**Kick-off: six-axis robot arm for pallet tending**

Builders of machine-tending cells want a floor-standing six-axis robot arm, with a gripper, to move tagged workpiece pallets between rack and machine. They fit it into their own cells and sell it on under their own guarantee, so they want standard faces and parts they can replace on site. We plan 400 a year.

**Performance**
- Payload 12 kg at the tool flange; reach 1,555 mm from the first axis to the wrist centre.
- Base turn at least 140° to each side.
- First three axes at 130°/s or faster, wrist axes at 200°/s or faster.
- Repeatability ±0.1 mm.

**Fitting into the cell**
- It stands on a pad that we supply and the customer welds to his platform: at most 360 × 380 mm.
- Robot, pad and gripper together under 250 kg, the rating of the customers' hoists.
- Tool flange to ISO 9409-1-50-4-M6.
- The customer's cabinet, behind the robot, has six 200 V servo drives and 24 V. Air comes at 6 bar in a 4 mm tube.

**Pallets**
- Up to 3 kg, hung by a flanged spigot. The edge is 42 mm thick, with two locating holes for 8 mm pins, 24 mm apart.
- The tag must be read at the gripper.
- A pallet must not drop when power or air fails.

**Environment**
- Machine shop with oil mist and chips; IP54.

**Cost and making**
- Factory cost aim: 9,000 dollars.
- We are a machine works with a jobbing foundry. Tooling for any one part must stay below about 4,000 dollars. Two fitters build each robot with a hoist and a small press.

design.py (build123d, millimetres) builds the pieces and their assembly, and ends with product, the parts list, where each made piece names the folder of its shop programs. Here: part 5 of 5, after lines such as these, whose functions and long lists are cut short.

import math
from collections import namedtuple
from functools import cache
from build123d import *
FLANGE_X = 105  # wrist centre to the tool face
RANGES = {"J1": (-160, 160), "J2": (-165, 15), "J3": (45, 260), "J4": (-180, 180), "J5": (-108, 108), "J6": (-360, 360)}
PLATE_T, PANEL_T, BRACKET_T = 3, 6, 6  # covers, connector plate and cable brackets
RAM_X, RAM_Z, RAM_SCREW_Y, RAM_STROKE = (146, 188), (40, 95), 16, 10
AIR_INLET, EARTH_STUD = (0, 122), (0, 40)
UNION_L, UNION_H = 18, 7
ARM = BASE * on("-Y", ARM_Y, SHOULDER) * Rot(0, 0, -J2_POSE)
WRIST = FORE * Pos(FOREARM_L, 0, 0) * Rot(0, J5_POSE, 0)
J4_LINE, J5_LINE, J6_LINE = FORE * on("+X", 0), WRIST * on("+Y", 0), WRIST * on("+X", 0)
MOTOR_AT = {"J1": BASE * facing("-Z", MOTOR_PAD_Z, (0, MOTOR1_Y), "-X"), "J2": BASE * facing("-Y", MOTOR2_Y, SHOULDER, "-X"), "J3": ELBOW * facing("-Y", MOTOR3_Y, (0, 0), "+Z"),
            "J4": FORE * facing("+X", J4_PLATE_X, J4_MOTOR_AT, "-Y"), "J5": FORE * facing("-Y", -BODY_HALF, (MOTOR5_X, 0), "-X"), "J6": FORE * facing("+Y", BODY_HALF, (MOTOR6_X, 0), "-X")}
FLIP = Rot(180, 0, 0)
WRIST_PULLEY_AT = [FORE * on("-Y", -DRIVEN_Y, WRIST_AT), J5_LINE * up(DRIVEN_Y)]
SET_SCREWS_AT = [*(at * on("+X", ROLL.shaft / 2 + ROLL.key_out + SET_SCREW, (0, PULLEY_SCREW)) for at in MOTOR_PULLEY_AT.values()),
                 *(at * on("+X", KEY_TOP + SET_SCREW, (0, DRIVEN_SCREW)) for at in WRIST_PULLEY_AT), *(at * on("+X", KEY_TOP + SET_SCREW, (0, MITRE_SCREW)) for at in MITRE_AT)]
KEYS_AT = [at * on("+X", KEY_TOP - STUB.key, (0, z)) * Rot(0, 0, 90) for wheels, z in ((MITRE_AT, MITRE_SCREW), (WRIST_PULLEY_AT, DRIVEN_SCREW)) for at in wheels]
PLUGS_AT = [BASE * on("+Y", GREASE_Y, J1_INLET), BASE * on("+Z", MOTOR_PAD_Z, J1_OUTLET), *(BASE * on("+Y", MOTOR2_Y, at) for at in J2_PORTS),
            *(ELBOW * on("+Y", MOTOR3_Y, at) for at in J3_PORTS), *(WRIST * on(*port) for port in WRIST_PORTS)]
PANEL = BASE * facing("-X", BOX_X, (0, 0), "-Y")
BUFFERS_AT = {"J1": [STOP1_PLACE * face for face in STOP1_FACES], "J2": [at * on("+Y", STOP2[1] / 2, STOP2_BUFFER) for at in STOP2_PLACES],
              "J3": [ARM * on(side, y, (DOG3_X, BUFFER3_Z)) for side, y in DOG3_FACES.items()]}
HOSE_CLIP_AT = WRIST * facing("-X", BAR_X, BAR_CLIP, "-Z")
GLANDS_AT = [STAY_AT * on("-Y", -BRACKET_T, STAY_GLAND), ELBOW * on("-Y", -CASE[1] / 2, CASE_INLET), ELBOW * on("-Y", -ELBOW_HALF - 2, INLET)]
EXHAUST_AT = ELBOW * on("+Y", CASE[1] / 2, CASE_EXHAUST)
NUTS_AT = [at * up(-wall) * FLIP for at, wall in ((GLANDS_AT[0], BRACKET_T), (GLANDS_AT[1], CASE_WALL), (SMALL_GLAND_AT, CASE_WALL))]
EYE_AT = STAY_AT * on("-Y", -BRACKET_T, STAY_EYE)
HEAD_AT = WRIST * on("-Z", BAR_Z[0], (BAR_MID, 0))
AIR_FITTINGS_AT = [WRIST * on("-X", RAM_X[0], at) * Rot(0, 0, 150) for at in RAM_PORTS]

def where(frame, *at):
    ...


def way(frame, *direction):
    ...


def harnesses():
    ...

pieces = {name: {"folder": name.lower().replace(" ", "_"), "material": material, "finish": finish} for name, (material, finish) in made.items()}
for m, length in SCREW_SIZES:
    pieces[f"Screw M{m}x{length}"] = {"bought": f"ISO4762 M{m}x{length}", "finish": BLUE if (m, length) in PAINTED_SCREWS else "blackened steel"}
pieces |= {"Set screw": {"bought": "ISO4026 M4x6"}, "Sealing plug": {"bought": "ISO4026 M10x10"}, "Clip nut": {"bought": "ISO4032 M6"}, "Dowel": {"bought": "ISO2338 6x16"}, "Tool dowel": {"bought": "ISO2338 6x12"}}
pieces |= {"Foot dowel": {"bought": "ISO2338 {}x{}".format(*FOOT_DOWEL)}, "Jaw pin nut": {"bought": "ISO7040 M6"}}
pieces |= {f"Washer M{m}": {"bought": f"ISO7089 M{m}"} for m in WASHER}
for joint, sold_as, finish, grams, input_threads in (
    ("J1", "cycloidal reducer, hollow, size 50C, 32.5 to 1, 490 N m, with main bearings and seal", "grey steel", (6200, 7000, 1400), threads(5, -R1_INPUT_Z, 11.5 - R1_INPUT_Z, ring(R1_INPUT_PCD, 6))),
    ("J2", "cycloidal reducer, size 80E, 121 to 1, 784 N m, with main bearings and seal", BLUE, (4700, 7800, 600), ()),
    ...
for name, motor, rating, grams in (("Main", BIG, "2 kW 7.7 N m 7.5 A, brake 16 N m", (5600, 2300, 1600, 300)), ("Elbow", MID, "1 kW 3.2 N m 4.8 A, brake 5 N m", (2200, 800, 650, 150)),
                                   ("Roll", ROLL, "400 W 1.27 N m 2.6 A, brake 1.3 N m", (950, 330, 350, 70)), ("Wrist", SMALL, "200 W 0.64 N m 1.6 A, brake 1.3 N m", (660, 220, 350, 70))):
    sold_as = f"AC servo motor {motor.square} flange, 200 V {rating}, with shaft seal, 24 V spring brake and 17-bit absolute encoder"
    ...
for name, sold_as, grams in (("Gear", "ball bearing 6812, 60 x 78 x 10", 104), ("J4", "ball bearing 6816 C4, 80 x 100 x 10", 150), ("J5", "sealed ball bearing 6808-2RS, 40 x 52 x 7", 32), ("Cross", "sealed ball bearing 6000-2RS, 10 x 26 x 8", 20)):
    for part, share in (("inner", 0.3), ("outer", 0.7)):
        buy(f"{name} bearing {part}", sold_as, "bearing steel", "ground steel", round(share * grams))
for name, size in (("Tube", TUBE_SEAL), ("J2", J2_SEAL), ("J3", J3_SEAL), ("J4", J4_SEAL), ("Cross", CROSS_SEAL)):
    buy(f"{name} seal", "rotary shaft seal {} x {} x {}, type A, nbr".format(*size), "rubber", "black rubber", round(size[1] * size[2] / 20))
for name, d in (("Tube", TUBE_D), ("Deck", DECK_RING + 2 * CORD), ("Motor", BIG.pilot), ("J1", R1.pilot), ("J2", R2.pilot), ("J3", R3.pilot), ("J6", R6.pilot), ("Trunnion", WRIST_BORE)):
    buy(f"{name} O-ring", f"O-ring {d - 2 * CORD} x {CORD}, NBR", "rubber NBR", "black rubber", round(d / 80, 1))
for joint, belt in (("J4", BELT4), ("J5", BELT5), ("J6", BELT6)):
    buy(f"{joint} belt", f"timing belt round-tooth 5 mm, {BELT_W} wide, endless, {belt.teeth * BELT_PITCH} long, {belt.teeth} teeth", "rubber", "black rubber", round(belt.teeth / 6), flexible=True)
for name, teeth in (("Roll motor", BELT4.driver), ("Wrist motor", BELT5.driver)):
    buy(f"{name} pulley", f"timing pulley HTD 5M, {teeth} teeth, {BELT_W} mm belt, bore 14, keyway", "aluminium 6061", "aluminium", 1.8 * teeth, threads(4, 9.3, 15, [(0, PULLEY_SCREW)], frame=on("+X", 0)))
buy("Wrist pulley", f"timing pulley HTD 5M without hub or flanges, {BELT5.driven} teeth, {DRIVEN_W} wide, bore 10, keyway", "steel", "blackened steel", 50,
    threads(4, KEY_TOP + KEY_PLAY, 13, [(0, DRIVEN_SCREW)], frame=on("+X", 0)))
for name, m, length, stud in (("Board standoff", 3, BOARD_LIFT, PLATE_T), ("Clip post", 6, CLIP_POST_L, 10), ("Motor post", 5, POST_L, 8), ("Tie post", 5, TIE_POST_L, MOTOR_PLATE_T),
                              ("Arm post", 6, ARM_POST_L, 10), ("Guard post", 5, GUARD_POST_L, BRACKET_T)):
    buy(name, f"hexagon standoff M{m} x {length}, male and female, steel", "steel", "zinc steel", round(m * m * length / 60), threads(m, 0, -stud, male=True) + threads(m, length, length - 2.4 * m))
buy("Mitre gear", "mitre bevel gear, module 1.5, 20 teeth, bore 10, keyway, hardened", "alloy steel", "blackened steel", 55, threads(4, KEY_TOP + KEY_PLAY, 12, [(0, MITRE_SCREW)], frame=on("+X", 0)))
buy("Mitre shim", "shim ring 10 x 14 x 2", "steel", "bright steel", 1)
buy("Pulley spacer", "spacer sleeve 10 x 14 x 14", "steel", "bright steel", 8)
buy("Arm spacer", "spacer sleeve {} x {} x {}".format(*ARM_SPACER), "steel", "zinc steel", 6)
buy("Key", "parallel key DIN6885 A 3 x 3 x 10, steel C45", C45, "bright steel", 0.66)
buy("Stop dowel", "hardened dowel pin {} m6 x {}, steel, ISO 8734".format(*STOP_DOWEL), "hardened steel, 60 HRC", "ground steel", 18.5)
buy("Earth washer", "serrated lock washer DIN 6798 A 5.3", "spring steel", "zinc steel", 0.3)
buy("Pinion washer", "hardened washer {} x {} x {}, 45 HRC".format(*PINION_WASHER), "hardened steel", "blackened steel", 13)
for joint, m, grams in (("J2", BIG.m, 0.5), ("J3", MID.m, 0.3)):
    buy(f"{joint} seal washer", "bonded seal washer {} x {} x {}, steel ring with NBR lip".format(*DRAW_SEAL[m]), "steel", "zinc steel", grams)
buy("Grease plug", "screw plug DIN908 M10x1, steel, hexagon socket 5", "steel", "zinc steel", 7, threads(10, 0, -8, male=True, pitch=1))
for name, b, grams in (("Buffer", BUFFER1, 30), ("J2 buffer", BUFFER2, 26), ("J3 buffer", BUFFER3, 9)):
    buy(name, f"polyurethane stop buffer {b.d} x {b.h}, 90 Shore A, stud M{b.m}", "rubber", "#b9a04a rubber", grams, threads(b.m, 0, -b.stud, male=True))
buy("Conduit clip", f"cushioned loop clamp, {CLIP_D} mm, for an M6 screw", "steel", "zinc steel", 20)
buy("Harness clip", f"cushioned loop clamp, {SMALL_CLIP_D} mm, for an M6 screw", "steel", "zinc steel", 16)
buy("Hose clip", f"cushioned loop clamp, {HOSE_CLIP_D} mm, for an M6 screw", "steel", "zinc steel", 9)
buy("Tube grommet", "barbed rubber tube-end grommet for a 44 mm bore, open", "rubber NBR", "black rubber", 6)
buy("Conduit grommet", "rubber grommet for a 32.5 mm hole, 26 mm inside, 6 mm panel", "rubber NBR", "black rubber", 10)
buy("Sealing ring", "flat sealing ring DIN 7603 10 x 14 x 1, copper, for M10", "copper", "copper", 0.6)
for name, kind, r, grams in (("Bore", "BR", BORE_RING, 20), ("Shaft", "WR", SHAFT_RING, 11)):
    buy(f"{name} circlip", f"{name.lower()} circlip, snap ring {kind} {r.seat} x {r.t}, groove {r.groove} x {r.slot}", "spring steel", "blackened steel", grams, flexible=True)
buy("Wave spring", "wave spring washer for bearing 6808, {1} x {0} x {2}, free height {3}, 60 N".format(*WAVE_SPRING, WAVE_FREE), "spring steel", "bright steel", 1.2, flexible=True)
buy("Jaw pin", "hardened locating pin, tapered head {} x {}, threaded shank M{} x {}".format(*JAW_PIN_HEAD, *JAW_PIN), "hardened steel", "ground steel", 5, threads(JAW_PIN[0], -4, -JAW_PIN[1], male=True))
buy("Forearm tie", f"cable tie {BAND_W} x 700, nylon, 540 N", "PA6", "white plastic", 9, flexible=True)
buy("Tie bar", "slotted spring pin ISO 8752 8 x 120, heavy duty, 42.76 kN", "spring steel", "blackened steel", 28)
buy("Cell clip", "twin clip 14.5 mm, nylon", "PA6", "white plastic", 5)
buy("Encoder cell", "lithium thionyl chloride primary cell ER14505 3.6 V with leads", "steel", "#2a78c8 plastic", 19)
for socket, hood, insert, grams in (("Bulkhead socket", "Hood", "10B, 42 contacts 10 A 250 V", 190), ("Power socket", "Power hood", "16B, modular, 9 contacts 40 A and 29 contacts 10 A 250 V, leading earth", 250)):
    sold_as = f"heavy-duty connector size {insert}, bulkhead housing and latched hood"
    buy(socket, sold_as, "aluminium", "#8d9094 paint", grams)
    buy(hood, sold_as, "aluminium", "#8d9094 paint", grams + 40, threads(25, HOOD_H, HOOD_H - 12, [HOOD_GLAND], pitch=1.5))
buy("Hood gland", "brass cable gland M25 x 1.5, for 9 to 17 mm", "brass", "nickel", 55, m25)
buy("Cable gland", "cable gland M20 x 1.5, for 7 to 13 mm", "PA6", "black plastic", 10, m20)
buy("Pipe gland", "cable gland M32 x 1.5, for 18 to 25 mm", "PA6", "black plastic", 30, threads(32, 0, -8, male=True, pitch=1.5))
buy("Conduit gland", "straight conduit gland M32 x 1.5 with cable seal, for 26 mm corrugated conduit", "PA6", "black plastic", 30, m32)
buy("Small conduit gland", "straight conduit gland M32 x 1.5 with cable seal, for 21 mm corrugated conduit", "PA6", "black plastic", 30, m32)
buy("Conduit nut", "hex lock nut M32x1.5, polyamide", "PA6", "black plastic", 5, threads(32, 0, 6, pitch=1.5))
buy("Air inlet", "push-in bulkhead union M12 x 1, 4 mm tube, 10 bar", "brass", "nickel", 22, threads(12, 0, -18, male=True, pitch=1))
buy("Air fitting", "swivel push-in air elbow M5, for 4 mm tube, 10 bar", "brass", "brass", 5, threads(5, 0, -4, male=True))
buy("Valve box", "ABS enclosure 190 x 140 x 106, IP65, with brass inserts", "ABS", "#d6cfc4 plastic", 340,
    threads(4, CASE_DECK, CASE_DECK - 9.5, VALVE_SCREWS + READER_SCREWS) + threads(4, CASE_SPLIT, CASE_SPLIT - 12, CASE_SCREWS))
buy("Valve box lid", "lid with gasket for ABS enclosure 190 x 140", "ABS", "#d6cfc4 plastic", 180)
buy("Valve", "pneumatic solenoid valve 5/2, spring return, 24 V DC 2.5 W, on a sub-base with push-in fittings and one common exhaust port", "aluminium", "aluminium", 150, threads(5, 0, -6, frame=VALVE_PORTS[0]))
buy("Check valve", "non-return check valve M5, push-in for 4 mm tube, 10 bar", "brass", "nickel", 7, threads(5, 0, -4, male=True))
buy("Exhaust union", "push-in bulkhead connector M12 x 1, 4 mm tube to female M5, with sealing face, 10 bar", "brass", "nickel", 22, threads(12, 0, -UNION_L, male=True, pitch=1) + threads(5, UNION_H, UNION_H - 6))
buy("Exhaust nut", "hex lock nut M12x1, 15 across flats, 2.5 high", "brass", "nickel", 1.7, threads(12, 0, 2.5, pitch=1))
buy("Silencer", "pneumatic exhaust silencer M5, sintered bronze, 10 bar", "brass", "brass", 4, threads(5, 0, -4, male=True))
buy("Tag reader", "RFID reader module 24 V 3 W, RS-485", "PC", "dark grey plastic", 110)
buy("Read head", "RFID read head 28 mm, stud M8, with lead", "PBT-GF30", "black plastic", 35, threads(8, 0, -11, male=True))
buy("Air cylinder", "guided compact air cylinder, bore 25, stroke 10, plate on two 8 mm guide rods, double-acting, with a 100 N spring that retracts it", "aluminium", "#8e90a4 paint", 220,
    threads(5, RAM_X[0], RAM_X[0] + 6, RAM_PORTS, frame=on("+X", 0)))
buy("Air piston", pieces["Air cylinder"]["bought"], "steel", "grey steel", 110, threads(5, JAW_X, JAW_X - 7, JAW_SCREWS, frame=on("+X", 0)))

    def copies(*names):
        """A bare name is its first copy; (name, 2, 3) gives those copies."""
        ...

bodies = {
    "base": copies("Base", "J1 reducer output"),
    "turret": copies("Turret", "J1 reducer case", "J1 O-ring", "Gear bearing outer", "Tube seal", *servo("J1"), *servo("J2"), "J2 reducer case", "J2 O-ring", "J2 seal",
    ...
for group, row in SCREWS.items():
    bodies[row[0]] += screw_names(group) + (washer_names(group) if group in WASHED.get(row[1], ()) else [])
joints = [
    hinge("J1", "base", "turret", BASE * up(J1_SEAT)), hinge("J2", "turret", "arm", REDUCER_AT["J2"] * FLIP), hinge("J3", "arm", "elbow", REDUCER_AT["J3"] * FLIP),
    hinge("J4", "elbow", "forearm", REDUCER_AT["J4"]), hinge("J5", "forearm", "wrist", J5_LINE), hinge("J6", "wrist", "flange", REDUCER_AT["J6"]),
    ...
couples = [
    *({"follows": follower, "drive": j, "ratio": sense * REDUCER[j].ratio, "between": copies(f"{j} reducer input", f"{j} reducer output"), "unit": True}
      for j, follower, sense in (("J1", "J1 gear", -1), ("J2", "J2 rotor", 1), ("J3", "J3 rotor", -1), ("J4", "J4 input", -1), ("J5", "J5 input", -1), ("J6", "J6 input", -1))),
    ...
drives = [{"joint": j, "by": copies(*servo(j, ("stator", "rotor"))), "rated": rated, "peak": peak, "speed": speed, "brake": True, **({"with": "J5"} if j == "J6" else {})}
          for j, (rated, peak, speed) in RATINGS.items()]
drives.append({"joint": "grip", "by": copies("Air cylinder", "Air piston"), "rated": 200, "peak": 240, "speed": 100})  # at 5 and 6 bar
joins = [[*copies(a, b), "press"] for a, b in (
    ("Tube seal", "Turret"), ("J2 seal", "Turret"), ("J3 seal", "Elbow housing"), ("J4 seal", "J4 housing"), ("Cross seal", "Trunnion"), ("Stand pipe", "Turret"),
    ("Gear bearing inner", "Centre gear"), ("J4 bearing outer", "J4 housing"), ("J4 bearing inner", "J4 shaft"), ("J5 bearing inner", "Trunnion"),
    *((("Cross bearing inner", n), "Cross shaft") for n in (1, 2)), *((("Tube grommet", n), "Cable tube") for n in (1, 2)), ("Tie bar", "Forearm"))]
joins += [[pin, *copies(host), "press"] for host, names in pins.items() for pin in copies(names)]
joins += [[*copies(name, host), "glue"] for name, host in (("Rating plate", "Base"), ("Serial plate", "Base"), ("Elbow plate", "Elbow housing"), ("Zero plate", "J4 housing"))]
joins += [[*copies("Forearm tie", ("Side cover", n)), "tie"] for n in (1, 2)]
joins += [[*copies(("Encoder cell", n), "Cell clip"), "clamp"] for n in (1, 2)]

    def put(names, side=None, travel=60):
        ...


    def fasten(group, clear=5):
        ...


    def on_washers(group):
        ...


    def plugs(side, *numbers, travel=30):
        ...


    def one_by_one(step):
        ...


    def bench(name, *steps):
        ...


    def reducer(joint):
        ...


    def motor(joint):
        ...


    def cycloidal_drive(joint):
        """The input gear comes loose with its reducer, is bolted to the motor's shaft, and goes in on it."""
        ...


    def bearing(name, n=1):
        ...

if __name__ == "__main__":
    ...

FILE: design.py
    def singly(name, places, *numbers, travel=30):
        return [put([(name, n)], places[n - 1], travel) for n in numbers]

    def belt(joint):
        return {"put": [f"{joint} belt-1"], "in_place": "wound"}  # an endless belt, slipped over its pulleys with the motor slid in, then tensioned

    def wrist_drive(joint, n):
        side = MOTOR_AT[joint]
        return [bench(f"{joint} motor", put(motor(joint)), put([("Wrist motor plate", n)], side), fasten(f"{joint} motor"), put([("Wrist motor pulley", n)], side), *singly("Set screw", SET_SCREWS_AT, n + 1)),
                put(f"@{joint} motor", side, 130), belt(joint), *on_washers(f"{joint} plate")]

    # The robot is built on a stand that is open under the base, from where the J1 screws, the loom's clip and the bottom cover are driven.
    order = [
        put(["Base"]), put([("Sealing plug", 1, 2, 3, 4), ("Stop dowel", 1, 2), "Deck O-ring"], "+Z", 80), *plugs("+Y", 1),
        bench("J1 reducer", put(reducer("J1")), put(["J1 O-ring"], "+Z"), put(["Centre gear"], "+Z"), fasten("centre gear"), put(bearing("Gear"), "+Z")),
        # The stand pipe is pressed into the bare turret, on an anvil under the roof of the gear room.
        bench("turret", put(["Turret"]), put(["Stand pipe"], "+Z"), put([("Sealing plug", 5, 6, 7)], "+Z"), put(["Tube seal"], "-Z", 90), put(["J2 seal", ("Stop dowel", 3, 4, 5, 6)], "-Y", 80),
              put("@J1 reducer", "-Z", 90), fasten("J1 case")),
        put("@turret", "+Z", 120), fasten("J1 output"),
        bench("cable tube", put(["Cable tube"]), put(["Tube O-ring"], "+Z", 170), put([("Tube grommet", 2)], "+Z")), put("@cable tube", "-Z", 310), fasten("cable tube"),
        put(["Tube grommet"], "-Z", 150), put(["Pipe gland"], "+Z"),
        put(["Clip post"], "-Z", 150), put([("Earth washer", 2)], "-Z", 150), fasten("base earth"),
        put(["J1 stop"], "+Z"), fasten("J1 stop"), *singly("Buffer", BUFFERS_AT["J1"], 1, 2),
        bench("J1 motor", put(motor("J1")), put(["Pinion"], "-Z"), put(["Pinion washer"], "-Z"), fasten("pinion")), put(["Motor O-ring"], "+Z"), put("@J1 motor", "+Z", 120), fasten("J1 motor"),
        put(["Harness mast", "Conduit stay"], "+Z"), fasten("brackets"),
        *singly("Conduit gland", GLANDS_AT, 1), *singly("Conduit nut", NUTS_AT, 1), put(["Conduit grommet"], EYE_AT),
        *cycloidal_drive("J2"), put("@J2 reducer", "-Y", 100), fasten("J2 case"), put("@J2 motor", "+Y", 130), fasten("J2 motor"),
        put([("J2 stop", 1, 2)], "-Y"), fasten("J2 stops"), *singly("J2 buffer", BUFFERS_AT["J2"], 1, 2), *plugs("+Z", 2), *plugs("+Y", 3, 4),
        bench("lower arm", put(["Lower arm"]), *singly("J3 buffer", BUFFERS_AT["J3"], 1, 2), put([("Arm post", 1, 2, 3)], "-Y", 100)),
        put("@lower arm", "-Y"), fasten("J2 output"),
        *cycloidal_drive("J3"),
        bench("elbow", put(["Elbow housing"]), put(["J3 seal"], "-Y", 90), put([("Dowel", 1, 2)], "+X"), put("@J3 reducer", "-Y", 100), fasten("J3 case"), put("@J3 motor", "+Y", 170), fasten("J3 motor"),
              *plugs("+Y", 5, 6), put([("Conduit gland", 3)], "-Y"), put(["Cable gland"], "+Y")),
        put("@elbow", "+Y"), fasten("J3 output"),
        bench("J4 motor", put(motor("J4")), put(["J4 motor plate"], "+X"), fasten("J4 motor"), put(["Roll motor pulley"], "+X"), *singly("Set screw", SET_SCREWS_AT, 1), put(["Tie post"], "-X")),
        bench("J4 shaft", put(["J4 shaft"]), put([("Dowel", 3)], "+X")),  # a ring anvil backs the flange while its dowel is pressed in
        # The bearing drops into the housing at 100 C. While the shaft is pressed in by its spigot, clear of the dowel, a tube through the reducer's bore backs the inner ring.
        bench("J4 drive", put(["J4 housing"]), put(bearing("J4"), "+X"), put(["Bore circlip"], "+X"), put(["J4 seal"], "+X"), put("@J4 shaft", "+X", 80), put(["Shaft circlip"], "-X"),
              put(["J4 shim"], "-X"), put(reducer("J4"), "-X"), fasten("J4 case"), fasten("J4 output"),
              put(["Hollow pulley"], "-X"), fasten("hollow pulley"), put(["Cable liner"], "+X", 160), fasten("liner"), put([("Motor post", 1, 2, 3, 4)], "-X"), put("@J4 motor", "-X"), belt("J4"), *on_washers("J4 plate")),
        put("@J4 drive", "+X", 200), fasten("J4 housing"),
        put(["Forearm"], "+X"), *one_by_one(fasten("forearm")), put([("Sealing plug", 8, 9, 10, 11)], "+X", 20), put([("Sealing plug", 12, 13, 14, 15)], "+X"), put(["Tie bar"], "+Y", 130),
        put(["Wrist body"], "+X", 140), put(reducer("J5"), "-Y"), fasten("J5 case"), fasten("J5 output"),
        bench("J6 reducer", put(reducer("J6")), put(["J6 O-ring", "Mitre shim"], J6_LINE * FLIP), *singly("Key", KEYS_AT, 1), put(["Mitre gear"], J6_LINE * FLIP), *singly("Set screw", SET_SCREWS_AT, 6)),
        put("@J6 reducer", J6_LINE, 80), fasten("J6 case", 40),
        bench("cross shaft", put(["Cross shaft"]), put(bearing("Cross", 2), "+Y")),
        bench("trunnion", put(["Trunnion"]), put(bearing("J5"), "+Y"), put(["Cross seal", "Trunnion O-ring"], "-Y"), put("@cross shaft", "+Y", 80), put(bearing("Cross"), "-Y"), put([("Mitre shim", 2)], "-Y"),
              *singly("Key", KEYS_AT, 2), put([("Mitre gear", 2)], "-Y"), *singly("Set screw", SET_SCREWS_AT, 7)),
        put("@trunnion", "+Y"), fasten("trunnion"),
        bench("bearing cap", put(["Bearing cap"]), put(["Wave spring"], "-Y")), put("@bearing cap", "+Y"), fasten("bearing cap"),
        put(["Pulley spacer"], "+Y"), *singly("Key", KEYS_AT, 3, 4), *singly("Wrist pulley", WRIST_PULLEY_AT, 1, 2), *singly("Set screw", SET_SCREWS_AT, 4, 5),
        *plugs(PLUGS_AT[6], 7, travel=60), *plugs(PLUGS_AT[7], 8, travel=60),
        *wrist_drive("J5", 1), *wrist_drive("J6", 2),
        put(["Tool flange"], J6_LINE), fasten("J6 output", 20), put(["Tool dowel"], J6_LINE),
        bench("jaw", put(["Gripper jaw"]), put([("Jaw pin", 1, 2)], J6_LINE * FLIP), put([("Jaw pin nut", 1, 2)], J6_LINE)),
        bench("gripper", put(["Gripper bar"]), put(["Read head"], HEAD_AT), put(["Air cylinder", "Air piston"], WRIST), put(["Gripper finger"], WRIST), fasten("cylinder"),
              put("@jaw", J6_LINE), fasten("jaw"), put([("Air fitting", 1, 2)], J6_LINE * FLIP)),
        bench("stem", put(["Gripper stem"]), put(["Foot dowel"], J6_LINE)), put("@stem", J6_LINE), fasten("stem", 80), put("@gripper", J6_LINE), *on_washers("foot"),
        put(["Valve box"], "+Z"), *on_washers("valve box"), put(["Small conduit gland"], "+X"), *singly("Conduit gland", GLANDS_AT, 2), *singly("Conduit nut", NUTS_AT, 2, 3),
        bench("valve", put(["Valve"]), put(["Check valve"], "-Y")), put("@valve", "+Z", 80), put(["Tag reader"], "+Z", 80), fasten("valve and reader"),
        put(["Exhaust union"], "+Y"), put(["Exhaust nut"], "-Y", 20), put(["Silencer"], "+Y"),
        # The arm's and the gripper's harnesses are drawn in now. Then each clip is opened, wrapped round its loom and screwed down.
        put(["Harness clip"], "-Z", 100), fasten("base clip"), put([("Harness clip", 2), "Conduit clip"], "-Y"), fasten("mast clips"), put([("Clip nut", 1, 2)], "+Y", 8),
        put(["Arm spacer"], "-Y", 100), put([("Conduit clip", 5)], "-Y", 90), fasten("elbow clip"), put([("Conduit clip", 4)], "-Y"),
        *one_by_one({"put": copies(("Conduit clip", 2, 3)), "path": [way(ARM, -30, 0, 0), way(ARM, 0, 0, 60)]}), fasten("arm clips"), put([("Harness clip", 3, 4)], "+Z"), fasten("forearm clips"),
        put(["Hose clip"], "+Y"), put([("Clip nut", 3)], HOSE_CLIP_AT, 15), fasten("hose clip", 45),
        put([("Guard post", 1, 2)], "-Y", 20), put(["Loom guard"], "-Y", 10), fasten("guard"),
        bench("connector plate", put(["Connector plate"]), put(["Air inlet"], "-X"), put(["Bulkhead socket", "Hood", "Power socket", "Power hood"], "-X"), fasten("sockets"),
              put([("Hood gland", 1, 2)], "-X"), put(["Earth washer"], "+X"), fasten("plate earth")),
        bench("battery cover", put(["Battery cover"]), put([("Board standoff", 1, 2, 3, 4)], "-Y"), put(["Encoder board"], "-Y"), fasten("board"), put(["Cell clip"], "-Y"), fasten("cell clip"),
              put([("Encoder cell", 1, 2)], "+Z")),
        put(["Battery gasket"], "+Y"), put("@battery cover", "+Y"), fasten("battery cover"), put("@connector plate", "-X"), fasten("connector plate"),
        put(["Bottom cover"], "-Z"), fasten("bottom cover"), put(["Elbow cover"], "-X", 90), fasten("elbow cover"), put(["Valve box lid"], "+Z"), fasten("valve box lid"),
        put(["Forearm lid"], "+Z"), fasten("top lid"), put([("Forearm lid", 2)], "-Z"), fasten("bottom lid"),
        put(["Side gasket"], "-Y"), put(["Side cover"], "-Y"), fasten("near cover"), put([("Side gasket", 2)], "+Y"), put([("Side cover", 2)], "+Y"), fasten("far cover"),
        put(["Rating plate", "Serial plate", "Elbow plate", "Zero plate"], "-Y"), {"put": ["Forearm tie-1"], "in_place": "tied"},
        put(["Sole plate"], "-Z"), *one_by_one(fasten("anchors")),  # the finished robot is hoisted onto the plate
    ]

    product = {
        "name": "Six-axis industrial robot, 12 kg, 1555 mm",
        "yearly": 400,
        "pieces": pieces,
        "bodies": bodies,
        "joins": joins,
        "joints": joints,
        "couples": couples,
        "drives": drives,
        "stops": [{"joint": "grip", "at": at, "between": copies("Air piston", "Air cylinder")} for at in (0, RAM_STROKE)],
        "tools": [{"on": "Tool flange-1", "at": where(J6_LINE, 0, 0, FLANGE_X), "payload_kg": 12}],
        "harnesses": harnesses(),
        "order": order,
        "show": [
            {"move": {"J1": -50, "J2": 80, "J3": -55, "J5": -25}, "seconds": 1.5},
            {"move": {"grip": RAM_STROKE}, "seconds": 0.4},
            {"move": {"J1": 20, "J2": 50, "J3": -65, "J4": 90, "J5": -60, "J6": 90}, "seconds": 1.3},
            {"move": {"J1": 115, "J2": 85, "J3": -65, "J4": 0, "J5": -20, "J6": -90}, "seconds": 1.4},
            {"move": {"grip": 0}, "seconds": 0.4},
            {"move": {j: 0 for j in RANGES}, "seconds": 1.6},
        ],
        "stands": False,
        "mounted": ["Sole plate-1"],
        "spec": {
            "grams": 216000,  # 196 kg of robot, 17 kg of sole plate, and 3 kg of gripper and valve box
            "volts": 200,
            "ip": 54,  # the covers, lids and plates that have no gasket are bedded on a film of silicone sealant that isn't drawn
            "loads": [{"on": "Tool flange-1", "newtons": 120, "way": [0, 0, -1], "at": where(J6_LINE, 0, 0, FLANGE_X)}],
            "flows": [{"of": "air", "bar": 6, "bore": 2, "in": where(PANEL, *AIR_INLET, PANEL_T + 14), "out": where(AIR_FITTINGS_AT[1], 0, 0, -2)},
                      {"of": "air", "bar": 6, "bore": 2, "in": where(AIR_FITTINGS_AT[0], 0, 0, -2), "out": where(EXHAUST_AT, 0, 0, UNION_H + 6)}],
        },
    }
